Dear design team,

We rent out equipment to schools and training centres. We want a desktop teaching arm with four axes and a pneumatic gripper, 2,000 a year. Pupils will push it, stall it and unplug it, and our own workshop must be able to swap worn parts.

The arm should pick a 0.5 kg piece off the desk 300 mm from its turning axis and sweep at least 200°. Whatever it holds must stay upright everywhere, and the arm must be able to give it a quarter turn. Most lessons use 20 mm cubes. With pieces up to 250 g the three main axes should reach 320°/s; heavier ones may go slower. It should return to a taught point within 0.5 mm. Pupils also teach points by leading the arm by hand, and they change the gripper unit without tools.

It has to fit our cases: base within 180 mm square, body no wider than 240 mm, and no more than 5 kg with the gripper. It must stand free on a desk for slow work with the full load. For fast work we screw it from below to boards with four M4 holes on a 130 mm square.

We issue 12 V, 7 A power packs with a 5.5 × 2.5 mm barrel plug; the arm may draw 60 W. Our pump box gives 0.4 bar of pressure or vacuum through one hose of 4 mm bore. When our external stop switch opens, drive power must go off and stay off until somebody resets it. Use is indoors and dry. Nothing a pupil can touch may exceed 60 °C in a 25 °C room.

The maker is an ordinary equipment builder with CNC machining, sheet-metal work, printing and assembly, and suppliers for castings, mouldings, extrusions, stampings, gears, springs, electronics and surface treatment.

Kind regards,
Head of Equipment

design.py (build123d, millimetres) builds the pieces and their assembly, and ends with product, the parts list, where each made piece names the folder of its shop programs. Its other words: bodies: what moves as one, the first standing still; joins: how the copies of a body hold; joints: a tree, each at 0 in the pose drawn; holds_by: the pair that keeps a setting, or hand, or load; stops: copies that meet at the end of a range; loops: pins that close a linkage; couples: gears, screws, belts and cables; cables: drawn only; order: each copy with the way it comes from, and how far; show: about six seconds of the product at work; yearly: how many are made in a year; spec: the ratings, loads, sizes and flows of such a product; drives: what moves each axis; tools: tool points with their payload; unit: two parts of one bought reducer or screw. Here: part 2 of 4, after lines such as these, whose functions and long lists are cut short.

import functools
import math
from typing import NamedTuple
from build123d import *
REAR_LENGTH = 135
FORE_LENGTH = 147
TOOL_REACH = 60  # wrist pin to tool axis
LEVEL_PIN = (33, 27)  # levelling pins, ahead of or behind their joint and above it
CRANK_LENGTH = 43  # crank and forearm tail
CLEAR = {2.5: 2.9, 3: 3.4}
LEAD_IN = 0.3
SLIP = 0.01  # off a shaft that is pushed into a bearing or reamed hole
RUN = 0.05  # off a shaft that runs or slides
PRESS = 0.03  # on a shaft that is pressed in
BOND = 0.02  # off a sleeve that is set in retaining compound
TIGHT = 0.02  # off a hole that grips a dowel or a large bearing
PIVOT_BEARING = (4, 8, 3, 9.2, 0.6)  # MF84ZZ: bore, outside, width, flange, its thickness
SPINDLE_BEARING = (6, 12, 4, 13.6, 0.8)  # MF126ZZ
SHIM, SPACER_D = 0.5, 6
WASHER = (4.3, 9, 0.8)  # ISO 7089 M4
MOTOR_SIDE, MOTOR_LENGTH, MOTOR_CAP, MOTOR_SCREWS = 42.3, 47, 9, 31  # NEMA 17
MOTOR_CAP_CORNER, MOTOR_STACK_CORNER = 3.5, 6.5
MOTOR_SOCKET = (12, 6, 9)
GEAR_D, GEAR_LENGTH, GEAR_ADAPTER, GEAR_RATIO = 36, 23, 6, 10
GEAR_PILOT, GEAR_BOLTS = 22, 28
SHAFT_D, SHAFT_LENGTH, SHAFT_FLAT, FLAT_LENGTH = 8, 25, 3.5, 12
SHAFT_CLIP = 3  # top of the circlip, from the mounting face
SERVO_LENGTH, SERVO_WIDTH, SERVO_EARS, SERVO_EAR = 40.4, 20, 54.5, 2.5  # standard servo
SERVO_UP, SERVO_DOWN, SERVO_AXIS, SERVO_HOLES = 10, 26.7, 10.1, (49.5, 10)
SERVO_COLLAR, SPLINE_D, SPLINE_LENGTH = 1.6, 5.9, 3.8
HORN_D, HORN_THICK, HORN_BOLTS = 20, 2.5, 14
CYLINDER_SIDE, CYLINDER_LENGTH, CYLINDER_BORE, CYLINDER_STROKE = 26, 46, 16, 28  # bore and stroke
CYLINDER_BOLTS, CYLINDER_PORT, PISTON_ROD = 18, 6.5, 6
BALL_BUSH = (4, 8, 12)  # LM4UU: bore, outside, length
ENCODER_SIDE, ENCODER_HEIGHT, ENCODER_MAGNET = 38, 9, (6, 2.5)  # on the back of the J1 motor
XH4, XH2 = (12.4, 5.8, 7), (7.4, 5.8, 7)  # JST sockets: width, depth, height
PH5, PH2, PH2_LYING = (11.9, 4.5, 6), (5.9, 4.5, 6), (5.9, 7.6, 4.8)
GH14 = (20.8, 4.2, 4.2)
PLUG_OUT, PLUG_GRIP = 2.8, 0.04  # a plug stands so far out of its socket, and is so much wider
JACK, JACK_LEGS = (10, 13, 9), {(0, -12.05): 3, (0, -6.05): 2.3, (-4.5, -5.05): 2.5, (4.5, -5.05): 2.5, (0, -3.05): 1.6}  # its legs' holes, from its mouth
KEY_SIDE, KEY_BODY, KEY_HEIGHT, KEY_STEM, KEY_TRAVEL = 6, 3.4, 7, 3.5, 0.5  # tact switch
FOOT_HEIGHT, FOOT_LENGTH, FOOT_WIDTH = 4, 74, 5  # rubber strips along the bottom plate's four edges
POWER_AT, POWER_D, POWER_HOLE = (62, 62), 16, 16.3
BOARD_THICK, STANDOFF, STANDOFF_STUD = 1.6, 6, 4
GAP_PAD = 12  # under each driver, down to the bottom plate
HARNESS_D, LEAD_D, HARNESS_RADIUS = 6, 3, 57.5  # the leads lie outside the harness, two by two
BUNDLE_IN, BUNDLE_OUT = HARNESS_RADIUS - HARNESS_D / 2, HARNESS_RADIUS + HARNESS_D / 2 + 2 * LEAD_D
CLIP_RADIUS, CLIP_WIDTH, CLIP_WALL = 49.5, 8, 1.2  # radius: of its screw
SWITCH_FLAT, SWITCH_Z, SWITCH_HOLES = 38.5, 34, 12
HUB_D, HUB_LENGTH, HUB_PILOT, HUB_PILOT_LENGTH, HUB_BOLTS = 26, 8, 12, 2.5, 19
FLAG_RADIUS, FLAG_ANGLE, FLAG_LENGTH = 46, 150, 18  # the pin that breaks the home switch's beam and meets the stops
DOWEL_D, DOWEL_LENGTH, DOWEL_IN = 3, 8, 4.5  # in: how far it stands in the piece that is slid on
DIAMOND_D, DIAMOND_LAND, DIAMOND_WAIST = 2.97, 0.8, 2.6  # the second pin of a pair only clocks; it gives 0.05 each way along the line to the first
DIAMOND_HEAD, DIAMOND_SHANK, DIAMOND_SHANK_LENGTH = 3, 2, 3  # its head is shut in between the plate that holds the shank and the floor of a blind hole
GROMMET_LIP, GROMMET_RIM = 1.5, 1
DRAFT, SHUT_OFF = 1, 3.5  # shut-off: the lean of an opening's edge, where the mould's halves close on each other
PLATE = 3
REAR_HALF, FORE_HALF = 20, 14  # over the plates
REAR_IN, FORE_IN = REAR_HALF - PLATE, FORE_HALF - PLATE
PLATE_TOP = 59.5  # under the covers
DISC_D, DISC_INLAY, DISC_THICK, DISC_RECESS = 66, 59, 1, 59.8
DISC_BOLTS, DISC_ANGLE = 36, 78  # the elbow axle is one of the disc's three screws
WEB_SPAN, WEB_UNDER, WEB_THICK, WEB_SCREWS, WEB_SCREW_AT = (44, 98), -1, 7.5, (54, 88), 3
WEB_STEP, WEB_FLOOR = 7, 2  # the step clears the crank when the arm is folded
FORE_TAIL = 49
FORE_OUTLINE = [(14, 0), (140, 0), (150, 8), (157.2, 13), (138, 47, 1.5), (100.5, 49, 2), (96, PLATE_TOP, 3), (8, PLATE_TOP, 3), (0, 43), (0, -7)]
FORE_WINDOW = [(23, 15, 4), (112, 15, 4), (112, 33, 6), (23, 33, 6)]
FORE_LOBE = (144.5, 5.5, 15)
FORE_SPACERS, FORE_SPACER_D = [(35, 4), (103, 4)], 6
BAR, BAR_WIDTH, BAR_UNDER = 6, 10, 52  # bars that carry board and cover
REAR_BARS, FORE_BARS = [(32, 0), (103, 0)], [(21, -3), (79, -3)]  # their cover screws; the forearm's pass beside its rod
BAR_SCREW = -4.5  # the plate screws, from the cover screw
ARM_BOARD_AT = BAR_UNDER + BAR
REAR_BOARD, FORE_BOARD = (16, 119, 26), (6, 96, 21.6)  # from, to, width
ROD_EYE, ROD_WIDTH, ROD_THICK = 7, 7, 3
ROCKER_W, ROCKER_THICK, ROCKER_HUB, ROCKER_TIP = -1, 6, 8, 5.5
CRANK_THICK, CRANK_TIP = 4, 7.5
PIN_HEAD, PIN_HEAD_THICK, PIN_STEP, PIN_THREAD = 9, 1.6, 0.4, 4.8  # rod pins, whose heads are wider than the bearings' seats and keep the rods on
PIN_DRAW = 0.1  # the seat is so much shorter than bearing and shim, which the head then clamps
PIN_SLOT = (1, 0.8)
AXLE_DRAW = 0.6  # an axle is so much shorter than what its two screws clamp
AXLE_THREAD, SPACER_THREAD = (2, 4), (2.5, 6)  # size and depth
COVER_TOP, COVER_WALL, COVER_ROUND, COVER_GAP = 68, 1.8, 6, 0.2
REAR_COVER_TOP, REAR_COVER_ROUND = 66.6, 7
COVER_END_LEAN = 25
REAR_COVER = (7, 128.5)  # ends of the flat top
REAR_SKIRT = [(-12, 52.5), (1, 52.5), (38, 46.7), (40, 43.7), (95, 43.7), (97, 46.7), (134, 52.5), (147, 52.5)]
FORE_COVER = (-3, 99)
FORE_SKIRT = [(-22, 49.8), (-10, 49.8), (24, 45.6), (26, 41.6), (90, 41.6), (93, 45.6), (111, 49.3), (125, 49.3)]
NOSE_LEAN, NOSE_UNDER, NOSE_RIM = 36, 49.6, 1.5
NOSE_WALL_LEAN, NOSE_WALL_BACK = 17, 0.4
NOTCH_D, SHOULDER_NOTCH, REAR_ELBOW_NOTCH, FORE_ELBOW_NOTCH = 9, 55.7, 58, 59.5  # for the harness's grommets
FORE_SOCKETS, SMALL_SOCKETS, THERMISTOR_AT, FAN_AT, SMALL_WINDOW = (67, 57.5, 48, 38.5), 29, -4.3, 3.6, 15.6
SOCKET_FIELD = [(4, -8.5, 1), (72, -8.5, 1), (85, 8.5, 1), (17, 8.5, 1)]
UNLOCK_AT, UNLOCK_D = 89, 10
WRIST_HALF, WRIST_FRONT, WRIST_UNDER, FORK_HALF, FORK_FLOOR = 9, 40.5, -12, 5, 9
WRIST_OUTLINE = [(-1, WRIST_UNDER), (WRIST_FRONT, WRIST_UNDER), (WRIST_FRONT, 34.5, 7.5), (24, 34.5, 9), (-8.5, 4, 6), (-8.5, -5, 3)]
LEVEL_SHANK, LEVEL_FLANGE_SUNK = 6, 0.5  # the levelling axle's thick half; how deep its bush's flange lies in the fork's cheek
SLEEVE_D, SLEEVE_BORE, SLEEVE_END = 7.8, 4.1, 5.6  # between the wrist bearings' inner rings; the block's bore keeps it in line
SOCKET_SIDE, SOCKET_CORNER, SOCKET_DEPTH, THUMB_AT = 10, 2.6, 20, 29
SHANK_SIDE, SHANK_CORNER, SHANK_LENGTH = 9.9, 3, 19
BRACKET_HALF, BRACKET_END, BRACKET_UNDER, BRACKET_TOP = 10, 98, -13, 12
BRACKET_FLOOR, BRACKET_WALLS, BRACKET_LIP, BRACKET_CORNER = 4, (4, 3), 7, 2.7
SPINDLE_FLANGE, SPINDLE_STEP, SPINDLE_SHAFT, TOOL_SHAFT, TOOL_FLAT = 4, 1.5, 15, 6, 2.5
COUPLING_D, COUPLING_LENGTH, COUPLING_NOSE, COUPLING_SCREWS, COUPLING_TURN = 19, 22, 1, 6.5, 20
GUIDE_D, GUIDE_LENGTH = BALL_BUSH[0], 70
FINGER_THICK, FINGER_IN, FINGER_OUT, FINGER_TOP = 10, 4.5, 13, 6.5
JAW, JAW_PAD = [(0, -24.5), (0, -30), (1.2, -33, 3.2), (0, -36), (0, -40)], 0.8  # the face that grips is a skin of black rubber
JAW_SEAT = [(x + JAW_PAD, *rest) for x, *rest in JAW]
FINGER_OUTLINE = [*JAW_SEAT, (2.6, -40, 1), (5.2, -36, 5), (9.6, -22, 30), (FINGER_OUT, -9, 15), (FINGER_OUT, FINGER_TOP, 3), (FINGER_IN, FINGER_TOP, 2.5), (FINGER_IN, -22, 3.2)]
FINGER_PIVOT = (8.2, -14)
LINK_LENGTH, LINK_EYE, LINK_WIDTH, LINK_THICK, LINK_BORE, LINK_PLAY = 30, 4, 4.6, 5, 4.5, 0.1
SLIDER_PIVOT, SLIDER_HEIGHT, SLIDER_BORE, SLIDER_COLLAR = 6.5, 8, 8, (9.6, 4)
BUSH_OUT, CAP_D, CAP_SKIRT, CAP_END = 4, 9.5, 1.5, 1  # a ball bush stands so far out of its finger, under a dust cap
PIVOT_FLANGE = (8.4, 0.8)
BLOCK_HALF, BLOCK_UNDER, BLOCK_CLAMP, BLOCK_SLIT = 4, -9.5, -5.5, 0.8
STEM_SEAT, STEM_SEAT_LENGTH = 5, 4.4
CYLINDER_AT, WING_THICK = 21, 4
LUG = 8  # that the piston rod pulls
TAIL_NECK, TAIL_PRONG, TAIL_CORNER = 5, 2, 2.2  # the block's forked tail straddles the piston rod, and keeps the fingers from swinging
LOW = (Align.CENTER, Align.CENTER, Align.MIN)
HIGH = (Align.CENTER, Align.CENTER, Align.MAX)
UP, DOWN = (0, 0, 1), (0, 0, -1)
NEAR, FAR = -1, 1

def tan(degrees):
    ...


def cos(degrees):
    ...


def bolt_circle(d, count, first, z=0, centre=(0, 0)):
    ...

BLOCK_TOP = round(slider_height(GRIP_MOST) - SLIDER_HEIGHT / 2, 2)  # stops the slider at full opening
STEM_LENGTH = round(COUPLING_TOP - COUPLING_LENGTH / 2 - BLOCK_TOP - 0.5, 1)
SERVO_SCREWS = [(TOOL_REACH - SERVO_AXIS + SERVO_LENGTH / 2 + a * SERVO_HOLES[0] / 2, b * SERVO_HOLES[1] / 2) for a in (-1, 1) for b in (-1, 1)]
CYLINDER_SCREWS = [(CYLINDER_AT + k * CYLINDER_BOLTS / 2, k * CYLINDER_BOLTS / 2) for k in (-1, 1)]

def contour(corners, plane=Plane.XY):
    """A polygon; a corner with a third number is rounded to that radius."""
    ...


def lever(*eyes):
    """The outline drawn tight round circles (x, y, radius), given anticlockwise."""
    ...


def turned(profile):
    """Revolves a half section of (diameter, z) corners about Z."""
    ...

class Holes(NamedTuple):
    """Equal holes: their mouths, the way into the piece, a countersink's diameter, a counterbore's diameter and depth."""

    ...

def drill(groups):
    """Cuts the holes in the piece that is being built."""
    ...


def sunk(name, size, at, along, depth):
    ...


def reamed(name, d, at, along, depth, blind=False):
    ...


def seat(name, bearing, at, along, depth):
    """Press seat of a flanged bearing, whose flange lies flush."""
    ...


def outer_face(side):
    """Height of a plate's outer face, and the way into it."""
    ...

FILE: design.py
def make_elbow_disc():
    with BuildPart() as disc:
        with BuildSketch():
            Circle(DISC_INLAY / 2)
            with PolarLocations(DISC_BOLTS / 2, 3):
                Circle(PIVOT_BEARING[0] / 2 + 0.15, mode=Mode.SUBTRACT)
        extrude(amount=DISC_THICK)
    return disc.part


WEB_POCKET = (WEB_SPAN[1] - WEB_SPAN[0] - WEB_STEP - 6, 16, 4)  # length, width, corner
WEB_HOLES = [Holes("plate screws", "tap", 2.5, [(s, k * REAR_IN, WEB_SCREW_AT - WEB_UNDER) for s in WEB_SCREWS], (0, -k, 0), 6, True) for k in (-1, 1)]


def make_web():
    with BuildPart() as web:
        with Locations((sum(WEB_SPAN) / 2, 0)):
            Box(WEB_SPAN[1] - WEB_SPAN[0], 2 * REAR_IN, WEB_THICK, align=LOW)
        with BuildSketch(Plane.XY.offset(WEB_THICK)):  # pocket and step
            with Locations(((sum(WEB_SPAN) + WEB_STEP) / 2, 0)):
                RectangleRounded(*WEB_POCKET)
            with Locations((WEB_SPAN[0], 0)):
                Rectangle(2 * WEB_STEP, 2 * REAR_HALF)
        extrude(amount=WEB_FLOOR - WEB_THICK, mode=Mode.SUBTRACT)
        drill(WEB_HOLES)
    return web.part


def bar_holes(half, aside):
    return [Holes("cover screw", "drill", 2.4, [(0, aside, BAR)], DOWN, BAR)] + [Holes("plate screw", "tap", 2.5, [(BAR_SCREW, k * half, BAR / 2)], (0, -k, 0), 6, True) for k in (-1, 1)]


def cover_bar(half, aside):
    with BuildPart() as bar:
        with Locations((BAR_SCREW / 2, 0)):
            Box(BAR_WIDTH, 2 * half, BAR, align=LOW)
        drill(bar_holes(half, aside))
    return bar.part


def make_rear_bar():
    return cover_bar(REAR_IN, REAR_BARS[0][1])


def make_fore_bar():
    return cover_bar(FORE_IN, FORE_BARS[0][1])


def fore_plate_holes(side):
    z, into = outer_face(side)
    tail = [Holes("rod pin", "tap", 3, [(-CRANK_LENGTH, 0, z)], into, PLATE)] if side == NEAR else []
    return tail + [
        seat("elbow bearing", PIVOT_BEARING, [(0, 0, z)], into, PLATE),
        reamed("wrist axle", PIVOT_BEARING[0], [(FORE_LENGTH, 0, z)], into, PLATE),
        Holes("spacer screws", "drill", CLEAR[2.5], [(*p, z) for p in FORE_SPACERS], into, PLATE),
        sunk("bar screws", 2.5, [(s + BAR_SCREW, BAR_UNDER + BAR / 2, z) for s, _ in FORE_BARS], into, PLATE)]


def fore_plate(side):
    with BuildPart() as plate:
        with BuildSketch():
            add(contour(FORE_OUTLINE))
            add(lever((FORE_LOBE[0] - 14, 8, 8), FORE_LOBE))
            add(lever((-CRANK_LENGTH, 0, FORE_TAIL - CRANK_LENGTH), (0, 0, 8), (3, 38, 9), (-13, 14, 30)))  # the tail
            add(contour(FORE_WINDOW), mode=Mode.SUBTRACT)
        extrude(amount=PLATE)
        drill(fore_plate_holes(side))
    return plate.part


def make_fore_plate_right():
    return fore_plate(NEAR)


def make_fore_plate_left():
    return fore_plate(FAR)


def end_holes(length, size, depth):
    return [Holes("end screw", "tap", size, [(0, 0, k * length / 2)], (0, 0, -k), depth, True) for k in (1, -1)]


def tapped_pin(d, length, ends=AXLE_THREAD):
    with BuildPart() as pin:
        Cylinder(d / 2, length)
        chamfer(pin.edges().filter_by(GeomType.CIRCLE), LEAD_IN)
        drill(end_holes(length, *ends))
    return pin.part


AXLE_D = PIVOT_BEARING[0] - SLIP
ELBOW_AXLE, WRIST_AXLE = (2 * half - AXLE_DRAW for half in (REAR_HALF, FORE_HALF + WASHER[2]))


def make_fore_spacer():
    return tapped_pin(FORE_SPACER_D, 2 * FORE_IN, SPACER_THREAD)


def make_elbow_axle():
    return tapped_pin(AXLE_D, ELBOW_AXLE)


def make_wrist_axle():
    return tapped_pin(AXLE_D, WRIST_AXLE)


# The near screw clamps the rod's bearing between the axle's shoulder and the bush; the far one seats on the axle, and holds it against the key.
LEVEL_AXLE, LEVEL_SHOULDER, LEVEL_D = 2 * WRIST_HALF + 0.1, ROCKER_W - SHIM, LEVEL_SHANK - PRESS
LEVEL_AXLE_PROFILE = [(AXLE_D - 2 * LEAD_IN, -LEVEL_AXLE / 2), (AXLE_D, LEAD_IN - LEVEL_AXLE / 2), (AXLE_D, LEVEL_SHOULDER), (LEVEL_D - 2 * LEAD_IN, LEVEL_SHOULDER), (LEVEL_D, LEVEL_SHOULDER + LEAD_IN),
                      (LEVEL_D, LEVEL_AXLE / 2 - LEAD_IN), (LEVEL_D - 2 * LEAD_IN, LEVEL_AXLE / 2)]


def make_level_axle():
    with BuildPart() as axle:
        turned([(0, -LEVEL_AXLE / 2), *LEVEL_AXLE_PROFILE, (0, LEVEL_AXLE / 2)])
        drill(end_holes(LEVEL_AXLE, *AXLE_THREAD))
    return axle.part


SLEEVE_HALF, SLEEVE_TAPER = WRIST_HALF - PIVOT_BEARING[2], (SLEEVE_D - SLEEVE_END) / 2
SLEEVE_PROFILE = [(SLEEVE_BORE, -SLEEVE_HALF), (SLEEVE_END, -SLEEVE_HALF), (SLEEVE_D, SLEEVE_TAPER - SLEEVE_HALF), (SLEEVE_D, SLEEVE_HALF - SLEEVE_TAPER), (SLEEVE_END, SLEEVE_HALF), (SLEEVE_BORE, SLEEVE_HALF)]


def make_wrist_sleeve():
    with BuildPart() as sleeve:
        turned(SLEEVE_PROFILE)
    return sleeve.part


PIN_SEAT = SHIM + PIVOT_BEARING[2]
PIN_TOP = PIN_SEAT + PIN_STEP + PIN_HEAD_THICK
PIN_RELIEF = (2.3, 1)
PIN_THREAD_END = PIN_DRAW - PIN_RELIEF[1]
PIN_PROFILE = [(0, -PIN_THREAD), (2.2, -PIN_THREAD), (3, 0.4 - PIN_THREAD), (3, PIN_THREAD_END), (PIN_RELIEF[0], PIN_THREAD_END), (PIN_RELIEF[0], PIN_DRAW), (AXLE_D - 0.4, PIN_DRAW), (AXLE_D, PIN_DRAW + 0.2),
               (AXLE_D, PIN_SEAT), (SPACER_D, PIN_SEAT), (SPACER_D, PIN_SEAT + PIN_STEP), (PIN_HEAD, PIN_SEAT + PIN_STEP), (PIN_HEAD, PIN_TOP), (0, PIN_TOP)]


def make_rod_pin():
    with BuildPart() as pin:
        turned(PIN_PROFILE)
        with Locations((0, 0, PIN_TOP)):
            Box(PIN_HEAD + 1, *PIN_SLOT, align=HIGH, mode=Mode.SUBTRACT)
    return pin.part


def rod_holes(length):
    return [seat("bearings", PIVOT_BEARING, [(0, 0, ROD_THICK), (length, 0, ROD_THICK)], DOWN, ROD_THICK)]


def dog_bone(length, eye, width, blend):
    with BuildSketch() as sketch:
        with Locations((0, 0), (length, 0)):
            Circle(eye)
        Rectangle(length, width, align=(Align.MIN, Align.CENTER))
        fillet([v for v in sketch.vertices() if abs(abs(v.Y) - width / 2) < 0.01], blend)
    return sketch.sketch


def rod(length):
    with BuildPart() as link:
        extrude(dog_bone(length, ROD_EYE, ROD_WIDTH, 12), ROD_THICK)
        drill(rod_holes(length))
    return link.part


def make_rear_rod():
    return rod(REAR_LENGTH)


def make_fore_rod():
    return rod(FORE_LENGTH)


ROCKER_HOLES = [seat("elbow bearings", PIVOT_BEARING, [(0, 0, ROCKER_THICK)], DOWN, ROCKER_THICK),
                Holes("rod pins", "tap", 3, [(k * LEVEL_PIN[0], LEVEL_PIN[1], ROCKER_THICK) for k in (-1, 1)], DOWN, ROCKER_THICK)]
ROCKER_BACK_HOLES = [seat("second flange", PIVOT_BEARING, [(0, 0, 0)], UP, 0)]


def make_rocker():
    u, v = LEVEL_PIN
    with BuildPart() as rocker:
        with BuildSketch():
            add(lever((0, 0, ROCKER_HUB), (u, v, ROCKER_TIP), (-u, v, ROCKER_TIP)))
            add(lever((0, 13, 3), (u - 18, v - 4, 3), (18 - u, v - 4, 3)), mode=Mode.SUBTRACT)
        extrude(amount=ROCKER_THICK)
        drill(ROCKER_HOLES + [h._replace(depth=1) for h in ROCKER_BACK_HOLES])
    return rocker.part


CRANK_HOLES = [reamed("hub pilot", HUB_PILOT, [(0, 0, 0)], UP, CRANK_THICK), sunk("hub screws", 3, bolt_circle(HUB_BOLTS, 4, 0), UP, CRANK_THICK),
               Holes("rod pin", "tap", 3, [(CRANK_LENGTH, 0, 0)], UP, CRANK_THICK)]


def make_crank():
    with BuildPart() as crank:
        extrude(lever((0, 0, HUB_D / 2 + 1.5), (CRANK_LENGTH, 0, CRANK_TIP)), CRANK_THICK)
        drill(CRANK_HOLES)
    return crank.part


# ================================================================ covers and their boards: x along the link, y across it
COVER_LOW = 36


def cover_body(half, start, end, top, edge, inset):
    """A drafted, round-edged hood over plates that are so far apart, so far inside its skin."""
    with BuildPart() as hood:
        for z in (COVER_LOW, top - inset):
            longer = (top - z) * tan(COVER_END_LEAN) - inset / cos(COVER_END_LEAN)
            wider = COVER_GAP + COVER_WALL + (PLATE_TOP - z) * tan(DRAFT) - inset
            with BuildSketch(Plane.XY.offset(z)):
                with Locations(((start + end) / 2, 0)):
                    Rectangle(end - start + 2 * longer, 2 * (half + wider))
        loft(ruled=True)
        fillet([e for e in hood.edges() if e.center().Z > COVER_LOW + 1], edge - inset)
    return hood.part


def nose_plane(lean, back=0):
    return Plane((FORE_COVER[1] - back, 0, COVER_TOP), x_dir=(0, 1, 0), z_dir=(cos(lean), 0, cos(90 - lean)))


NOSE_WALL = nose_plane(NOSE_WALL_LEAN, NOSE_WALL_BACK)


def rear_hood(inset):
    return cover_body(REAR_HALF, *REAR_COVER, REAR_COVER_TOP, REAR_COVER_ROUND, inset)


def fore_hood(inset):
    with BuildPart() as hood:
        add(cover_body(FORE_HALF, FORE_COVER[0], FORE_COVER[1] + 25, COVER_TOP, COVER_ROUND, inset))
        split(bisect_by=NOSE_WALL.offset(-inset) if inset else nose_plane(NOSE_LEAN), keep=Keep.BOTTOM)
    return hood.part


def notch_plane(end, top, way, height):
    """On the outside of a cover's end wall, where the harness leaves it."""
    return Plane((end + way * (top - height) * tan(COVER_END_LEAN), 0, height), x_dir=(0, way, 0), z_dir=(way * cos(COVER_END_LEAN), 0, cos(90 - COVER_END_LEAN)))


REAR_NOTCHES = [notch_plane(REAR_COVER[0], REAR_COVER_TOP, -1, SHOULDER_NOTCH), notch_plane(REAR_COVER[1], REAR_COVER_TOP, 1, REAR_ELBOW_NOTCH)]
FORE_NOTCH = notch_plane(FORE_COVER[0], COVER_TOP, -1, FORE_ELBOW_NOTCH)


def under_skirt(skirt, notches, reach):
    """All that lies under a cover's lower edge, with the harness's notches in its end walls; these end at the skin."""
    with BuildPart() as under:
        extrude(contour([*skirt, (skirt[-1][0], COVER_LOW - 10), (skirt[0][0], COVER_LOW - 10)], Plane.XZ), reach, both=True)
        for wall in notches:
            extrude(wall * lever((0, -12, NOTCH_D / 2 + 0.3), (0, 0, NOTCH_D / 2)), -1.5 * COVER_WALL)
    return under.part


def rear_openings(reach):
    return under_skirt(REAR_SKIRT, REAR_NOTCHES, reach)


def fore_openings(reach):
    half = FORE_HALF + COVER_GAP
    with BuildPart() as openings:
        add(under_skirt(FORE_SKIRT, [FORE_NOTCH], reach))
        extrude(contour([(-half - 0.15, 45), (half + 0.15, 45), (half, NOSE_UNDER), (-half, NOSE_UNDER)], Plane.YZ.offset(FORE_COVER[1])), 20)
    return openings.part


def cover_bosses(bars, top):
    foot = ARM_BOARD_AT + BOARD_THICK
    with Locations(*[(*p, foot) for p in bars]):
        Cone(2.2, 2.4, top - COVER_WALL + 0.5 - foot, align=LOW)
        Cone(0.9, 0.8, top - 1.1 - foot, align=LOW, mode=Mode.SUBTRACT)


def make_rear_cover():
    with BuildPart() as cover:
        add(rear_hood(0))
        add(rear_hood(COVER_WALL), mode=Mode.SUBTRACT)
        add(rear_openings(30), mode=Mode.SUBTRACT)
        cover_bosses(REAR_BARS, REAR_COVER_TOP)
    return cover.part


def make_fore_cover():
    with BuildPart() as recess:  # the nose lies back inside a rim
        with BuildSketch(Plane.XY.offset(COVER_TOP)):
            with Locations((FORE_COVER[1] + NOSE_RIM, 0)):
                RectangleRounded(20, 2 * FORE_HALF - 1.2, COVER_ROUND - 2, align=(Align.MIN, Align.CENTER))
        extrude(amount=NOSE_UNDER - COVER_TOP - 1, taper=DRAFT)
        split(bisect_by=NOSE_WALL)
    with BuildPart() as cover:
        add(fore_hood(0))
        add(fore_hood(COVER_WALL), mode=Mode.SUBTRACT)
        add(recess.part, mode=Mode.SUBTRACT)
        add(fore_openings(30), mode=Mode.SUBTRACT)
        cover_bosses(FORE_BARS, COVER_TOP)
        extrude(contour(SOCKET_FIELD, Plane.XY.offset(COVER_TOP)), -0.3, mode=Mode.SUBTRACT)
        with BuildSketch(Plane.XY.offset(COVER_TOP)):
            with Locations(*[(s, 0) for s in FORE_SOCKETS]):
                RectangleRounded(XH4[1] + 1, XH4[0] + 0.8, 0.6)
            with Locations((SMALL_SOCKETS, 0)):
                RectangleRounded(XH4[1] + 1, SMALL_WINDOW, 0.6)
            with Locations((UNLOCK_AT, 0)):
                Circle(UNLOCK_D / 2 + 0.2)
        extrude(amount=-COVER_WALL - 0.5, mode=Mode.SUBTRACT)
    return cover.part


UNLOCK_FLANGE, UNLOCK_PROUD, UNLOCK_PLAY = (12, 1.2), 0.3, 0.5  # it stands out less than its stroke, so a flat touch does not work it
UNLOCK_UNDER = COVER_TOP - COVER_WALL - UNLOCK_PLAY - UNLOCK_FLANGE[1]


def make_unlock_button():
    """A cap that is pressed on the switch's plunger."""
    top, socket = COVER_TOP + UNLOCK_PROUD - UNLOCK_UNDER, ARM_BOARD_AT + BOARD_THICK + KEY_HEIGHT - UNLOCK_UNDER
    with BuildPart() as button:
        turned([(0, socket), (KEY_STEM - 0.08, socket), (KEY_STEM - 0.08, LEAD_IN), (KEY_STEM + 2 * LEAD_IN, 0), (UNLOCK_FLANGE[0], 0), (UNLOCK_FLANGE[0] - 0.1, UNLOCK_FLANGE[1]),
                (UNLOCK_D, UNLOCK_FLANGE[1]), (UNLOCK_D - 0.1, top, 0.6), (0, top)])
    return button.part


def arm_board(start, end, width, bars):
    with BuildPart() as board:
        with BuildSketch():
            with Locations(((start + end) / 2, 0)):
                RectangleRounded(end - start, width, 0.5)
            with Locations(*bars):
                Circle(1.2, mode=Mode.SUBTRACT)
        extrude(amount=BOARD_THICK)
    return board.part


def make_tilt_board():
    return arm_board(*REAR_BOARD, REAR_BARS)


def make_socket_board():
    return arm_board(*FORE_BOARD, FORE_BARS)


# ================================================================ wrist
WRIST_SIDE_HOLES = [seat("wrist bearings", PIVOT_BEARING, [(0, 0, WRIST_HALF)], DOWN, 2 * WRIST_HALF), reamed("levelling axle and bush", LEVEL_SHANK, [(*LEVEL_PIN, WRIST_HALF)], DOWN, 2 * WRIST_HALF)]
WRIST_BACK_HOLES = [seat("second flange", PIVOT_BEARING, [(0, 0, -WRIST_HALF)], UP, 0),
                    Holes("the bush's flange", "drill", LEVEL_SHANK, [(*LEVEL_PIN, -WRIST_HALF)], UP, 0, step=(WASHER[1] + 0.4, LEVEL_FLANGE_SUNK))]
WRIST_CLAMP_HOLES = [Holes("thumb screw", "tap", 4, [(THUMB_AT, WRIST_UNDER, 0)], (0, 1, 0), -WRIST_UNDER - SOCKET_SIDE / 2)]


def make_wrist_block():
    with BuildPart() as block:
        extrude(contour(WRIST_OUTLINE), WRIST_HALF, both=True)
        with Locations((0, FORK_FLOOR)):
            Box(100, 40, 2 * FORK_HALF, align=(Align.CENTER, Align.MIN, Align.CENTER), mode=Mode.SUBTRACT)
        with BuildSketch(Plane.YZ.offset(WRIST_FRONT)):
            RectangleRounded(SOCKET_SIDE, SOCKET_SIDE, SOCKET_CORNER)
        extrude(amount=-SOCKET_DEPTH, mode=Mode.SUBTRACT)
        chamfer(block.faces().sort_by(Axis.X)[-1].inner_wires()[0].edges(), LEAD_IN)
        drill(WRIST_SIDE_HOLES + [h._replace(depth=1) for h in WRIST_BACK_HOLES] + WRIST_CLAMP_HOLES)
    return block.part


BRACKET_HOLES = [seat("spindle bearing", SPINDLE_BEARING, [(TOOL_REACH, BRACKET_UNDER + BRACKET_FLOOR, 0)], (0, -1, 0), BRACKET_FLOOR),
                 Holes("servo screws", "tap", 3, [(u, BRACKET_TOP, w) for u, w in SERVO_SCREWS], (0, -1, 0), 4.4, True)]
ROOM_NEAR, ROOM_FAR, ROOM_FLOOR, ROOM_TOP = WRIST_FRONT + BRACKET_WALLS[0], BRACKET_END - BRACKET_WALLS[1], BRACKET_UNDER + BRACKET_FLOOR, BRACKET_TOP - BRACKET_LIP
MOUTH_NEAR, MOUTH_FAR = TOOL_REACH - SERVO_AXIS - 0.3, TOOL_REACH - SERVO_AXIS + SERVO_LENGTH + 0.3
BRACKET_OUTLINE = [(WRIST_FRONT, BRACKET_UNDER), (BRACKET_END, BRACKET_UNDER), (BRACKET_END, BRACKET_TOP), (MOUTH_FAR, BRACKET_TOP), (MOUTH_FAR, ROOM_TOP),
                   *[(u, v, BRACKET_CORNER) for u, v in ((ROOM_FAR, ROOM_TOP), (ROOM_FAR, ROOM_FLOOR), (ROOM_NEAR, ROOM_FLOOR), (ROOM_NEAR, ROOM_TOP))],
                   (MOUTH_NEAR, ROOM_TOP), (MOUTH_NEAR, BRACKET_TOP), (WRIST_FRONT, BRACKET_TOP)]


def make_servo_bracket():
    with BuildPart() as bracket:
        extrude(contour(BRACKET_OUTLINE), BRACKET_HALF, both=True)
        with BuildSketch(Plane.YZ.offset(WRIST_FRONT)):
            RectangleRounded(SHANK_SIDE, SHANK_SIDE, SHANK_CORNER)
        extrude(amount=-SHANK_LENGTH)
        chamfer(bracket.faces().sort_by(Axis.X)[0].edges(), LEAD_IN)
        drill(BRACKET_HOLES)
    return bracket.part


TOOL_PIN = TOOL_SHAFT - SLIP
TOOL_FLAT_LENGTH = 9
SPINDLE_TOP = SPINDLE_STEP + SPINDLE_FLANGE
SPINDLE_PROFILE = [(0, -SPINDLE_SHAFT), (TOOL_PIN - 1, -SPINDLE_SHAFT), (TOOL_PIN, 0.5 - SPINDLE_SHAFT), (TOOL_PIN, 0), (7.6, 0), (7.6, SPINDLE_STEP), (HORN_D - 0.6, SPINDLE_STEP),
                   (HORN_D, SPINDLE_STEP + 0.3), (HORN_D, SPINDLE_TOP), (0, SPINDLE_TOP)]
SPINDLE_HOLES = [Holes("horn screws", "tap", 2, bolt_circle(HORN_BOLTS, 2, 0, SPINDLE_TOP), DOWN, SPINDLE_FLANGE)]


def make_spindle():
    with BuildPart() as spindle:
        turned(SPINDLE_PROFILE)
        with Locations((0, -TOOL_FLAT, -SPINDLE_SHAFT)):
            Box(TOOL_SHAFT, 2, TOOL_FLAT_LENGTH, align=(Align.CENTER, Align.MAX, Align.MIN), mode=Mode.SUBTRACT)
        drill(SPINDLE_HOLES)
    return spindle.part


COUPLING_GROOVE = (COUPLING_D - 0.8, 0.8)
COUPLING_PROFILE = [(TOOL_SHAFT + 0.6, -COUPLING_LENGTH), (COUPLING_D - 1, -COUPLING_LENGTH), (COUPLING_D, 0.5 - COUPLING_LENGTH), (COUPLING_D, -0.5), (COUPLING_D - 1, 0), (7.6, 0), (7.6, COUPLING_NOSE),
                    (TOOL_SHAFT + 0.6, COUPLING_NOSE), (TOOL_SHAFT, COUPLING_NOSE - 0.3), (TOOL_SHAFT, 0.3 - COUPLING_LENGTH)]
COUPLING_HOLES = [Holes("set screws", "tap", 4, [(0, -COUPLING_D / 2, k * COUPLING_SCREWS - COUPLING_LENGTH / 2) for k in (1, -1)], (0, 1, 0), COUPLING_D / 2 - 2, sink=6.5)]


def make_coupling():
    with BuildPart() as coupling:
        turned(COUPLING_PROFILE)
        with BuildSketch(Plane.XY.offset(-COUPLING_LENGTH / 2)):
            Circle(COUPLING_D)
            Circle(COUPLING_GROOVE[0] / 2, mode=Mode.SUBTRACT)
        extrude(amount=COUPLING_GROOVE[1] / 2, both=True, mode=Mode.SUBTRACT)
        drill(COUPLING_HOLES)
    return coupling.part


# ================================================================ gripper; block and fingers are built about the guide rod
STEM_D = TOOL_SHAFT - RUN
STEM_PROFILE = [(0, -STEM_SEAT_LENGTH), (STEM_SEAT - 0.6, -STEM_SEAT_LENGTH), (STEM_SEAT + PRESS, 0.5 - STEM_SEAT_LENGTH), (STEM_SEAT + PRESS, 0), (STEM_D, 0), (STEM_D, STEM_LENGTH - 0.5), (STEM_D - 1, STEM_LENGTH), (0, STEM_LENGTH)]


def make_stem():
    """Its seat is knurled, and carries the servo's torque into the centre block."""
    with BuildPart() as stem:
        turned(STEM_PROFILE)
        with Locations((0, -TOOL_FLAT, STEM_LENGTH)):
            Box(TOOL_SHAFT, 2, TOOL_FLAT_LENGTH, align=(Align.CENTER, Align.MAX, Align.MAX), mode=Mode.SUBTRACT)
    return stem.part


FINGER_HALF = FINGER_THICK / 2
TAIL_SLOT, TAIL_ROOT, TAIL_END = (PISTON_ROD + RUN) / 2, CYLINDER_AT - PISTON_ROD / 2 - 0.5, CYLINDER_AT + PISTON_ROD / 2
BLOCK_TAIL = [(FINGER_HALF, TAIL_NECK / 2, TAIL_CORNER), (TAIL_ROOT - 4, TAIL_NECK / 2, TAIL_CORNER), (TAIL_ROOT, TAIL_SLOT + TAIL_PRONG, 2), (TAIL_END, TAIL_SLOT + TAIL_PRONG, 0.5),
              (TAIL_END, TAIL_SLOT, 0.5), (TAIL_ROOT, TAIL_SLOT, TAIL_CORNER)]  # its upper half
BLOCK_OUTLINE = [(-FINGER_HALF, BLOCK_UNDER), (FINGER_HALF, BLOCK_UNDER), *[(y, -z, r) for y, z, r in BLOCK_TAIL], *BLOCK_TAIL[::-1], (FINGER_HALF, BLOCK_TOP), (-FINGER_HALF, BLOCK_TOP)]
BLOCK_SIDE_HOLES = [reamed("guide rod", GUIDE_D, [(BLOCK_HALF, 0, 0)], (-1, 0, 0), 2 * BLOCK_HALF)]
BLOCK_STEM_HOLES = [reamed("stem", STEM_SEAT, [(0, 0, BLOCK_TOP)], DOWN, STEM_SEAT_LENGTH - 0.2, True)._replace(flat=True)]
BLOCK_CLAMP_HOLES = [Holes("clamp screw", "tap", 2.5, [(0, -FINGER_HALF, BLOCK_CLAMP)], (0, 1, 0), FINGER_THICK + 1),
                     Holes("clamp screw's head", "drill", CLEAR[2.5], [(0, -FINGER_HALF, BLOCK_CLAMP)], (0, 1, 0), FINGER_HALF - BLOCK_SLIT / 2, step=(5, 2.4))]


def make_centre_block():
    with BuildPart() as block:
        extrude(contour(BLOCK_OUTLINE, Plane.YZ), BLOCK_HALF, both=True)
        Box(3 * BLOCK_HALF, BLOCK_SLIT, 12, align=HIGH, mode=Mode.SUBTRACT)
        drill(BLOCK_SIDE_HOLES + BLOCK_STEM_HOLES + BLOCK_CLAMP_HOLES)
    return block.part


FINGER_BUSH_HOLES = [reamed("guide bush", BALL_BUSH[1], [(FINGER_OUT, 0, 0)], (-1, 0, 0), FINGER_OUT - FINGER_IN)]
WING_FACE = FINGER_IN + WING_THICK
WING_HOLES = [Holes("piston rod", "drill", PISTON_ROD + 2, [(WING_FACE, CYLINDER_AT, 0)], (-1, 0, 0), WING_THICK),
              Holes("cylinder screws", "drill", CLEAR[3], [(WING_FACE, y, z) for y, z in CYLINDER_SCREWS], (-1, 0, 0), WING_THICK)]
LUG_HOLES = [Holes("piston rod screw", "drill", CLEAR[3], [(WING_FACE, -CYLINDER_AT, 0)], (-1, 0, 0), WING_THICK)]

def finger_pivot_holes(back):
    return [Holes("link screw", "tap", 3, [(FINGER_PIVOT[0], -back * FINGER_HALF, FINGER_PIVOT[1])], (0, back, 0), FINGER_THICK)]


def winged_finger(back, side, holes):
    """A finger with a wing on its +y or -y face, that ends in a square of that side about the cylinder's axis."""
    reach = CYLINDER_AT + side / 2
    with BuildPart() as finger:
        extrude(contour(FINGER_OUTLINE, Plane.XZ), FINGER_HALF, both=True)
        with Locations((FINGER_IN, back * (FINGER_HALF + reach) / 2, 0)):
            Box(WING_THICK, reach - FINGER_HALF, side, align=(Align.MIN, Align.CENTER, Align.CENTER))
        drill(finger_pivot_holes(back) + FINGER_BUSH_HOLES + holes)
    return finger.part


def make_finger():
    """The finger that the piston rod pulls."""
    return winged_finger(-1, LUG, LUG_HOLES)


def make_driven_finger():
    """The finger that carries the cylinder."""
    return winged_finger(1, CYLINDER_SIDE, WING_HOLES)


SLIDER_PIVOT_HOLES = [Holes("link screws", "tap", 3, [(k * SLIDER_PIVOT, -FINGER_HALF, 0) for k in (-1, 1)], (0, 1, 0), FINGER_THICK)]
SLIDER_BUSH_HOLES = [reamed("bush", SLIDER_BORE, [(0, 0, SLIDER_HEIGHT / 2)], DOWN, SLIDER_HEIGHT)]


def make_slider():
    with BuildPart() as slider:
        with BuildSketch(Plane.XZ):
            SlotCenterToCenter(2 * SLIDER_PIVOT, SLIDER_HEIGHT)
        extrude(amount=FINGER_HALF, both=True)
        drill(SLIDER_PIVOT_HOLES + SLIDER_BUSH_HOLES)
    return slider.part


LINK_HOLES = [reamed("pivots", LINK_BORE, [(0, 0, LINK_THICK), (LINK_LENGTH, 0, LINK_THICK)], DOWN, LINK_THICK)]


def make_finger_link():
    with BuildPart() as link:
        extrude(dog_bone(LINK_LENGTH, LINK_EYE, LINK_WIDTH, 4), LINK_THICK)
        drill(LINK_HOLES)
    return link.part


def bush_profile(bore, d, length, *steps):
    """A sleeve from z = -length to 0, with a lead-in, and collars (diameter, length) above it."""
    corners, z = [(bore, -length), (d - 2 * LEAD_IN, -length), (d, LEAD_IN - length), (d, 0)], 0
    for collar, height in steps:
        corners += [(collar, z), (collar, z := z + height)]
    return corners + [(bore, z)]


LEVEL_BUSH_PROFILE = bush_profile(PIVOT_BEARING[0], LEVEL_SHANK + PRESS, WRIST_HALF - LEVEL_FLANGE_SUNK + LEVEL_SHOULDER - ROD_THICK, WASHER[1:])
SLIDER_BUSH_PROFILE = bush_profile(TOOL_SHAFT, SLIDER_BORE + PRESS, SLIDER_HEIGHT - 0.3, SLIDER_COLLAR)
PIVOT_BUSH_PROFILE = bush_profile(3.1, LINK_BORE - RUN, LINK_THICK + 2 * LINK_PLAY, PIVOT_FLANGE)


CAP_HOLE = GUIDE_D + 0.2
CAP_PROFILE = [(BALL_BUSH[1] + 0.4, -CAP_SKIRT), (BALL_BUSH[1], 0.2 - CAP_SKIRT), (BALL_BUSH[1], 0), (CAP_HOLE, 0), (CAP_HOLE, CAP_END), (CAP_D, CAP_END), (CAP_D, -CAP_SKIRT)]


def make_bush_cap():
    with BuildPart() as cap:
        turned(CAP_PROFILE)
    return cap.part


def make_level_bush():
    with BuildPart() as bush:
        turned(LEVEL_BUSH_PROFILE)
    return bush.part


def make_slider_bush():
    with BuildPart() as bush:
        turned(SLIDER_BUSH_PROFILE)
    return bush.part


def make_pivot_bush():
    with BuildPart() as bush:
        turned(PIVOT_BUSH_PROFILE)
    return bush.part


# ================================================================ bought parts
HEADS = {"ISO4762": {2: (3.8, 2, 1.5), 2.5: (4.5, 2.5, 2), 3: (5.5, 3, 2.5)}, "ISO7380": {2.5: (4.7, 1.4, 1.5), 3: (5.7, 1.65, 2)},
         "ISO10642": {2.5: (5.6, 1.55, 1.5), 3: (6.72, 1.86, 2)}, "ISO4026": {4: (4, 0, 2)}, "TAPPING": {2.2: (4.2, 1.83, 1.6), 2.9: (5.5, 2.4, 2)},
         "low head": {2: (7, 1.4, 1.3)}}  # head's diameter and height, key


@functools.cache
def screw(standard, d, length):
    head, height, key = HEADS[standard][d]
    tip = [(0, -length), (0.2 * d, -length), (d, 0.8 * d - length)] if standard == "TAPPING" else [(0, -length), (0.76 * d, -length), (d, 0.12 * d - length)]
    top = {"ISO4762": [(d, 0), (head, 0), (head, 0.9 * height), (head - 0.2 * height, height), (0, height)],
           "ISO7380": [(d, 0), (head, 0), (head, 0.15 * height), (0.85 * head, 0.6 * height), (0.48 * head, height), (0, height)],
           "ISO10642": [(d, -height), (head, 0), (0, 0)], "ISO4026": [(d, 0), (0, 0)],
           "TAPPING": [(d, 0), (head, 0), (head, 0.55 * height), (0.65 * head, height), (0, height)],
           "low head": [(d, 0), (head, 0), (head, 0.8 * height), (head - 0.4 * height, height), (0, height)]}[standard]
    with BuildPart() as part:
        turned(tip + top)
        with BuildSketch(Plane.XY.offset(top[-1][1])):
            if standard == "TAPPING":
                Rectangle(1.3 * key, 0.3 * key)
                Rectangle(0.3 * key, 1.3 * key)
            else:
                RegularPolygon(key / 2, 6, major_radius=False)
        extrude(amount=-0.4 * d, mode=Mode.SUBTRACT)
    return part.part


def ring(bore, d, length):
    with BuildPart() as part:
        Cylinder(d / 2, length, align=LOW)
        Cylinder(bore / 2, length, align=LOW, mode=Mode.SUBTRACT)
    return part.part


def dowel(d, length):
    with BuildPart() as part:
        Cylinder(d / 2, length, align=LOW)
        chamfer(part.edges().filter_by(GeomType.CIRCLE), d / 10)
    return part.part


def make_diamond_pin():
    """Its head lies under z = 0, relieved to two lands at +y and -y."""
    shank = DIAMOND_SHANK + TIGHT
    flank = [(DIAMOND_WAIST / 2, 0), (DIAMOND_LAND / 2, DIAMOND_D / 2), (-DIAMOND_LAND / 2, DIAMOND_D / 2)]
    with BuildPart() as pin:
        turned([(0, -DIAMOND_HEAD), (DIAMOND_D - 2 * LEAD_IN, -DIAMOND_HEAD), (DIAMOND_D, LEAD_IN - DIAMOND_HEAD), (DIAMOND_D, 0), (shank, 0),
                (shank, DIAMOND_SHANK_LENGTH - LEAD_IN), (shank - 2 * LEAD_IN, DIAMOND_SHANK_LENGTH), (0, DIAMOND_SHANK_LENGTH)])
        extrude(contour(flank + [(-x, -y) for x, y in flank]), DOWEL_LENGTH, both=True, mode=Mode.INTERSECT)
    return pin.part


def nut(d, flats, height):
    with BuildPart() as part:
        with BuildSketch():
            RegularPolygon(flats / 2, 6, major_radius=False)
            Circle(d / 2, mode=Mode.SUBTRACT)
        extrude(amount=height)
    return part.part


def inner_ring(bore, d, width, *flange):
    with BuildPart() as part:
        turned([(bore, -width), (bore + 0.35 * (d - bore), -width), (bore + 0.35 * (d - bore), 0), (bore, 0)])
    return part.part


def outer_ring(bore, d, width, flange, lip):
    """With both shields; its face, and the flange if it has one, at z = 0."""
    inside, shield = d - 0.3 * (d - bore), bore + 0.35 * (d - bore) + 0.1
    face = [(d, -lip), (flange, -lip), (flange, 0)] if flange else [(d, 0)]
    with BuildPart() as part:
        turned([(shield, 0.2 - width), (inside, 0.2 - width), (inside, -width), (d, -width), *face, (inside, 0), (inside, -0.2), (shield, -0.2)])
    return part.part


def make_foot():
    with BuildPart() as foot:
        with BuildSketch():
            RectangleRounded(FOOT_WIDTH, FOOT_LENGTH, 1)
        extrude(amount=-FOOT_HEIGHT)
    return foot.part


def make_gap_pad():
    """As it sits, squeezed from 7 mm."""
    with BuildPart() as pad:
        Box(GAP_PAD, GAP_PAD, STANDOFF, align=LOW)
    return pad.part


def make_jaw_pad():
    with BuildPart() as pad:
        extrude(contour(JAW + JAW_SEAT[::-1], Plane.XZ), FINGER_HALF, both=True)
    return pad.part


def make_guide_bush():
    """Its outer end at z = 0; its rows of balls are not drawn."""
    bore, d, length = BALL_BUSH
    with BuildPart() as bush:
        turned([(bore + PRESS, -length), (d - 2 * LEAD_IN, -length), (d - BOND, LEAD_IN - length), (d - BOND, -LEAD_IN), (d - 2 * LEAD_IN, 0), (bore + PRESS, 0)])
    return bush.part


def grommet(bore, hole, wall):
    """Grips its cables; the wall lies under z = 0."""
    flange, under = hole + 2 * GROMMET_RIM, -wall - GROMMET_LIP
    with BuildPart() as part:
        turned([(bore, under, 1), (flange, under, 0.8), (flange, -wall), (hole, -wall), (hole, 0), (flange, 0), (flange, GROMMET_LIP, 0.8), (bore, GROMMET_LIP, 1)])
    return part.part


def make_cable_clip():
    """A one-hole strap over the bundle, which runs along y."""
    near, far, top = BUNDLE_IN - CLIP_RADIUS, BUNDLE_OUT - CLIP_RADIUS, HARNESS_D + CLIP_WALL
    with BuildPart() as clip:
        extrude(contour([(-CLIP_WIDTH / 2, 0), (near, 0), (near, HARNESS_D, 2), (far, HARNESS_D, 1), (far, 0), (far + CLIP_WALL, 0), (far + CLIP_WALL, top, 2.2), (near - CLIP_WALL, top, 3.2),
                         (near - CLIP_WALL, CLIP_WALL), (-CLIP_WIDTH / 2, CLIP_WALL)], Plane.XZ), CLIP_WIDTH / 2, both=True)
        Cylinder(1.6, CLIP_WALL, align=LOW, mode=Mode.SUBTRACT)
    return clip.part


def make_lead_tag():
    """A flag label, folded round the servo's three wires, which run along x."""
    with BuildPart() as tag:
        with BuildSketch(Plane.YZ):
            with BuildLine():
                ThreePointArc((2.2, 0), (16, 11), (33, 12))
            trace(line_width=0.3)
            SlotOverall(4.7, 1.9)
            SlotOverall(4.1, 1.3, mode=Mode.SUBTRACT)
        extrude(amount=3, both=True)
    return tag.part


def make_standoff():
    with BuildPart() as standoff:
        with BuildSketch():
            RegularPolygon(2.75, 6, major_radius=False)
        extrude(amount=STANDOFF)
        Cylinder(1.5, STANDOFF_STUD, align=HIGH)
        with Locations((0, 0, STANDOFF)):
            Cylinder(1.5, 4.5, align=HIGH, mode=Mode.SUBTRACT)
    return standoff.part


# The geared stepper has its mounting face at z = 0 and its shaft along +z.
MOTOR_FRONT = -GEAR_LENGTH - GEAR_ADAPTER
MOTOR_BACK = MOTOR_FRONT - MOTOR_LENGTH
MOTOR_PLUG = (0, -(MOTOR_SIDE + MOTOR_SOCKET[1]) / 2, MOTOR_BACK + MOTOR_SOCKET[2])
ROTOR_D, ROTOR_SHAFT, PLANETS = 25.6, 5, (-21.5, -14, 29.8)  # planets: from, to, ring gear's bore


def motor_square(z, length, corner):
    with BuildSketch(Plane.XY.offset(z)) as square:
        Rectangle(MOTOR_SIDE, MOTOR_SIDE)
        chamfer(square.vertices(), corner)
        fillet(square.vertices(), 2)
    extrude(square.sketch, length)


def make_stepper():
    with BuildPart() as stepper:
        motor_square(MOTOR_BACK, MOTOR_CAP, MOTOR_CAP_CORNER)
        motor_square(MOTOR_BACK + MOTOR_CAP, MOTOR_LENGTH - 2 * MOTOR_CAP, MOTOR_STACK_CORNER)
        motor_square(MOTOR_FRONT - MOTOR_CAP, MOTOR_CAP, MOTOR_CAP_CORNER)
        chamfer(stepper.edges().group_by(Axis.Z)[0] + stepper.edges().group_by(Axis.Z)[-1], 0.5)
        with Locations(MOTOR_PLUG):
            Box(MOTOR_SOCKET[0], MOTOR_SOCKET[1], MOTOR_SOCKET[2] - 0.5, align=HIGH)
            Box(MOTOR_SOCKET[0] - 2, MOTOR_SOCKET[1] - 2, 5, align=HIGH, mode=Mode.SUBTRACT)
        with Locations((0, 0, MOTOR_BACK)):
            Cylinder(4.5, 2, align=LOW, mode=Mode.SUBTRACT)
            Cylinder(ROTOR_SHAFT / 2 + 0.02, MOTOR_LENGTH, align=LOW, mode=Mode.SUBTRACT)
            with GridLocations(MOTOR_SCREWS, MOTOR_SCREWS, 2, 2):  # the four screws that hold the stack, in their recesses
                Cylinder(3.2, 2.4, align=LOW, mode=Mode.SUBTRACT)
                Cone(2.2, 2.7, 2.4, align=LOW)
                Box(3, 0.7, 1.2, align=LOW, mode=Mode.SUBTRACT)
                Box(0.7, 3, 1.2, align=LOW, mode=Mode.SUBTRACT)
        with Locations((0, 0, MOTOR_BACK + MOTOR_CAP)):
            Cylinder(ROTOR_D / 2 + 0.2, MOTOR_LENGTH - 2 * MOTOR_CAP, align=LOW, mode=Mode.SUBTRACT)
    return stepper.part


def make_stepper_rotor():
    with BuildPart() as rotor:
        with Locations((0, 0, MOTOR_BACK + 1)):
            Cylinder(ROTOR_SHAFT / 2, PLANETS[1] - 0.5 - MOTOR_BACK - 1, align=LOW)
        with Locations((0, 0, MOTOR_BACK + MOTOR_CAP + 0.05)):
            Cylinder(ROTOR_D / 2, MOTOR_LENGTH - 2 * MOTOR_CAP - 0.1, align=LOW)
    return rotor.part


ENCODER_LEAD = (10, ENCODER_SIDE / 2, MOTOR_BACK - ENCODER_HEIGHT / 2)


def make_encoder():
    with BuildPart() as case:
        with BuildSketch(Plane.XY.offset(MOTOR_BACK)):
            RectangleRounded(ENCODER_SIDE, ENCODER_SIDE, 4)
        extrude(amount=-ENCODER_HEIGHT)
        with Locations((0, 0, MOTOR_BACK)):
            Cylinder(4.5, ENCODER_MAGNET[1], align=HIGH, mode=Mode.SUBTRACT)
    return case.part


def make_encoder_magnet():
    with BuildPart() as magnet:
        with Locations((0, 0, MOTOR_BACK + 1)):
            Cylinder(ENCODER_MAGNET[0] / 2, ENCODER_MAGNET[1], align=HIGH)
    return magnet.part


def make_gearhead():
    with BuildPart() as gearhead:
        motor_square(MOTOR_FRONT, GEAR_ADAPTER, MOTOR_CAP_CORNER)
        chamfer(gearhead.edges().group_by(Axis.Z)[0] + gearhead.edges().group_by(Axis.Z)[-1], 0.5)
        Cylinder(GEAR_D / 2, GEAR_LENGTH, align=HIGH)
        Cylinder(GEAR_PILOT / 2 - 0.02, 2, align=LOW)
        Cylinder(SHAFT_D / 2 + 0.02, -2 * MOTOR_FRONT, mode=Mode.SUBTRACT)
        with Locations((0, 0, PLANETS[0] - 0.05)):
            Cylinder(PLANETS[2] / 2, PLANETS[1] - PLANETS[0] + 3.1, align=LOW, mode=Mode.SUBTRACT)
        with PolarLocations(GEAR_BOLTS / 2, 4, 45):
            Cylinder(1.5, 8, align=HIGH, mode=Mode.SUBTRACT)
    return gearhead.part


def make_gearhead_shaft():
    """Planet carrier and output shaft; the flat faces +x."""
    with BuildPart() as shaft:
        turned([(0, PLANETS[1]), (PLANETS[2] - 2, PLANETS[1]), (PLANETS[2] - 2, PLANETS[1] + 3), (SHAFT_D - SLIP, PLANETS[1] + 3), (SHAFT_D - SLIP, SHAFT_LENGTH - 0.5), (SHAFT_D - 1, SHAFT_LENGTH), (0, SHAFT_LENGTH)])
        with Locations((0, 0, PLANETS[0])):
            with PolarLocations((PLANETS[2] + ROTOR_SHAFT) / 4, 3):
                Cylinder((PLANETS[2] - ROTOR_SHAFT) / 4 - 0.2, PLANETS[1] - PLANETS[0], align=LOW)
        with Locations((0, 0, SHAFT_CLIP)):
            Cylinder(5.5, 0.8, align=HIGH)
        with Locations((SHAFT_FLAT, 0, SHAFT_LENGTH)):
            Box(2, SHAFT_D, FLAT_LENGTH, align=(Align.MIN, Align.CENTER, Align.MAX), mode=Mode.SUBTRACT)
    return shaft.part


def make_motor_plug():
    with BuildPart() as plug:
        Box(MOTOR_SOCKET[0] - 2 + PLUG_GRIP, MOTOR_SOCKET[1] - 2 + PLUG_GRIP, 10)
    return plug.part


def socket(size, poles, pitch):
    """An upright, keyed board socket."""
    width, depth, height = size
    with BuildPart() as part:
        Box(width, depth, height, align=LOW)
        with Locations((0, 0, height)):
            Box(width - 1.4, depth - 1.4, height - 2, align=HIGH, mode=Mode.SUBTRACT)
        with Locations((0, -depth / 2, height)):
            Box(1.6, 2, 3.5, align=HIGH, mode=Mode.SUBTRACT)
        with GridLocations(pitch, 0, poles, 1):
            Box(0.6, 0.6, height - 1, align=LOW)
    return part.part


def crimp_plug(size, poles, pitch):
    """For the upright socket of that size."""
    width, depth, height = size
    with BuildPart() as plug:
        with Locations((0, 0, 2)):
            Box(width - 1.4 + PLUG_GRIP, depth - 1.4 + PLUG_GRIP, height - 2 + PLUG_OUT, align=LOW)
        with Locations((0, 0.7 - depth / 2, height - 3.3)):
            Box(1.4, 1.2, 3.3 + PLUG_OUT, align=LOW)
        with GridLocations(pitch, 0, poles, 1):
            Box(0.6, 0.6, height - 0.5, align=LOW, mode=Mode.SUBTRACT)
    return plug.part


def make_harness_socket():
    """Lies on the board, its mouth at y = 0 and facing -y."""
    width, depth, height = GH14
    with BuildPart() as part:
        Box(width, depth, height, align=(Align.CENTER, Align.MIN, Align.MIN))
        with Locations((0, 0, height / 2)):
            Box(width - 2, 2 * depth - 2, height - 1.2, mode=Mode.SUBTRACT)
    return part.part


def make_harness_plug():
    width, depth, height = GH14
    with BuildPart() as plug:
        with Locations((0, -PLUG_OUT, height / 2)):
            Box(width - 2 + PLUG_GRIP, depth - 1 + PLUG_OUT, height - 1.2 + PLUG_GRIP, align=(Align.CENTER, Align.MIN, Align.CENTER))
    return plug.part


def make_supply_socket():
    """Lies on the board, its mouth at y = 0 and facing +y."""
    with BuildPart() as jack:
        Box(*JACK, align=(Align.CENTER, Align.MAX, Align.MIN))
        with Locations(Plane((0, 0, 5), z_dir=(0, 1, 0))):
            Cylinder(3.2, 9.5, align=HIGH, mode=Mode.SUBTRACT)
            with Locations((0, 0, -1)):
                Cylinder(1.25, 9, align=HIGH)
    return jack.part


def make_stop_socket():
    """Lies on the board, its mouth at y = 0 and facing +y."""
    width, depth, height = PH2_LYING
    with BuildPart() as part:
        Box(width, depth, height, align=(Align.CENTER, Align.MAX, Align.MIN))
        with Locations((0, 0, height / 2)):
            Box(width - 1.2, 2 * depth - 6, height - 1.2, mode=Mode.SUBTRACT)
    return part.part


def make_stop_link():
    """Bridges the stop loop until an outside stop switch is plugged in."""
    width, depth, height = PH2_LYING
    with BuildPart() as plug:
        with Locations((0, 3 - depth, height / 2)):
            Box(width - 1.2 + PLUG_GRIP, depth + PLUG_OUT, height - 1.2 + PLUG_GRIP, align=(Align.CENTER, Align.MIN, Align.CENTER))
    return plug.part


def make_unlock_switch():
    with BuildPart() as switch:
        Box(KEY_SIDE, KEY_SIDE, KEY_BODY, align=LOW)
        with Locations((0, 0, 1)):
            Cylinder(KEY_STEM / 2 + 0.05, KEY_BODY, align=LOW, mode=Mode.SUBTRACT)
    return switch.part


def make_unlock_plunger():
    with BuildPart() as plunger:
        with Locations((0, 0, KEY_HEIGHT)):
            Cylinder(KEY_STEM / 2, KEY_HEIGHT - 1 - KEY_TRAVEL, align=HIGH)
    return plunger.part


POWER_BODY, LAMP_FOOT = 22, [(13.6, 0), (14.6, 0), (14.6, -1), (10.6, -1)]


def make_power_button():
    with BuildPart() as button:
        turned([(0, -POWER_BODY), (14, -POWER_BODY), (14, -12), (POWER_D, -12), (POWER_D, 0), (17.8, 0), (17.8, 0.4), (16, 1.2), (13.6, 1.2), *LAMP_FOOT, (10.6, 1.2), (0, 1.2)])
    return button.part


def make_status_lamp():
    with BuildPart() as lamp:
        turned([(13.6, 1.1), *LAMP_FOOT, (10.6, 1.1)])
    return lamp.part


def make_home_switch():
    """A slotted light gate, its back on y = 0."""
    with BuildPart() as switch:
        with Locations((0, 0, -3)):
            Box(7, 15, 13, align=(Align.CENTER, Align.MAX, Align.MIN))
        Box(SWITCH_HOLES + 5, 2, 6, align=(Align.CENTER, Align.MAX, Align.CENTER))
        with Locations((0, SWITCH_FLAT - FLAG_RADIUS, 2.5)):
            Box(8, 8, 8, align=LOW, mode=Mode.SUBTRACT)
        with Locations(Plane.XZ):
            with GridLocations(SWITCH_HOLES, 0, 2, 1):
                Cylinder(1.1, 6, mode=Mode.SUBTRACT)
    return switch.part


# The servo has its output along +z, the underside of its ears at z = 0, and its lead at +x.
SERVO_MIDDLE = SERVO_AXIS - SERVO_LENGTH / 2
SPLINE_END = SERVO_UP + SERVO_COLLAR + SPLINE_LENGTH
SERVO_LEAD = (SERVO_AXIS, 0, 4 - SERVO_DOWN)


def make_servo():
    with BuildPart() as case:
        with BuildSketch(Plane.XY.offset(-SERVO_DOWN)):
            with Locations((SERVO_MIDDLE, 0)):
                RectangleRounded(SERVO_LENGTH, SERVO_WIDTH, 1.2)
        extrude(amount=SERVO_DOWN + SERVO_UP)
        fillet(case.edges().group_by(Axis.Z)[0], 0.8)
        for z in (-0.6, 8 - SERVO_DOWN):  # seams between lid, middle and floor
            with BuildSketch(Plane.XY.offset(z)):
                with Locations((SERVO_MIDDLE, 0)):
                    Rectangle(SERVO_LENGTH + 1, SERVO_WIDTH + 1)
                    RectangleRounded(SERVO_LENGTH - 0.5, SERVO_WIDTH - 0.5, 1, mode=Mode.SUBTRACT)
            extrude(amount=0.3, mode=Mode.SUBTRACT)
        with BuildSketch():
            with Locations((SERVO_MIDDLE, 0)):
                RectangleRounded(SERVO_EARS, SERVO_WIDTH - 1.6, 1.6)
                with GridLocations(*SERVO_HOLES, 2, 2):
                    Circle(2, mode=Mode.SUBTRACT)
        extrude(amount=SERVO_EAR)
        with Locations((0, 0, SERVO_UP)):
            Cylinder(6.5, SERVO_COLLAR, align=LOW)
        with Locations((-8, 0, SERVO_UP)):
            Cylinder(5, SERVO_COLLAR, align=LOW)
        with Locations((0, 0, SERVO_UP + SERVO_COLLAR)):
            Cylinder(SPLINE_D / 2 + 0.03, 8, align=HIGH, mode=Mode.SUBTRACT)
        with Locations((SERVO_MIDDLE, 0, -SERVO_DOWN)):  # the case's screws
            with GridLocations(SERVO_LENGTH - 6, SERVO_WIDTH - 6, 2, 2):
                Cylinder(2, 1.5, align=LOW, mode=Mode.SUBTRACT)
                Cone(1.1, 1.6, 1.5, align=LOW)
            Cylinder(2, 0.4, align=LOW, mode=Mode.SUBTRACT)  # the dimple of its mould's gate
    return case.part


def make_servo_output():
    with BuildPart() as output:
        with Locations((0, 0, SPLINE_END)):
            Cylinder(SPLINE_D / 2, SPLINE_LENGTH + 8, align=HIGH)
    return output.part


HORN_HUB = BRACKET_TOP + SERVO_EAR - SPLINE_END - (BRACKET_UNDER + BRACKET_FLOOR + SPINDLE_TOP)  # floor of its spline


def make_horn():
    with BuildPart() as horn:
        turned([(0, 0), (HORN_D, 0), (HORN_D, HORN_THICK), (8.4, HORN_THICK), (8.4, HORN_HUB + 3.3), (SPLINE_D, HORN_HUB + 3.3), (SPLINE_D, HORN_HUB), (0, HORN_HUB)])
        with PolarLocations(HORN_BOLTS / 2, 4):
            Cylinder(1.1, HORN_THICK, align=LOW, mode=Mode.SUBTRACT)
    return horn.part


# The cylinder has its front face at z = 0, its rod along +z and its ports toward -y.
CHAMBER_FRONT, PISTON_LENGTH, ROD_IN = -6, 4.5, 12.6
CYLINDER_HOLES = [(k * CYLINDER_BOLTS / 2, -k * CYLINDER_BOLTS / 2) for k in (-1, 1)]
CYLINDER_PORTS = (-CYLINDER_PORT, CYLINDER_PORT - CYLINDER_LENGTH)
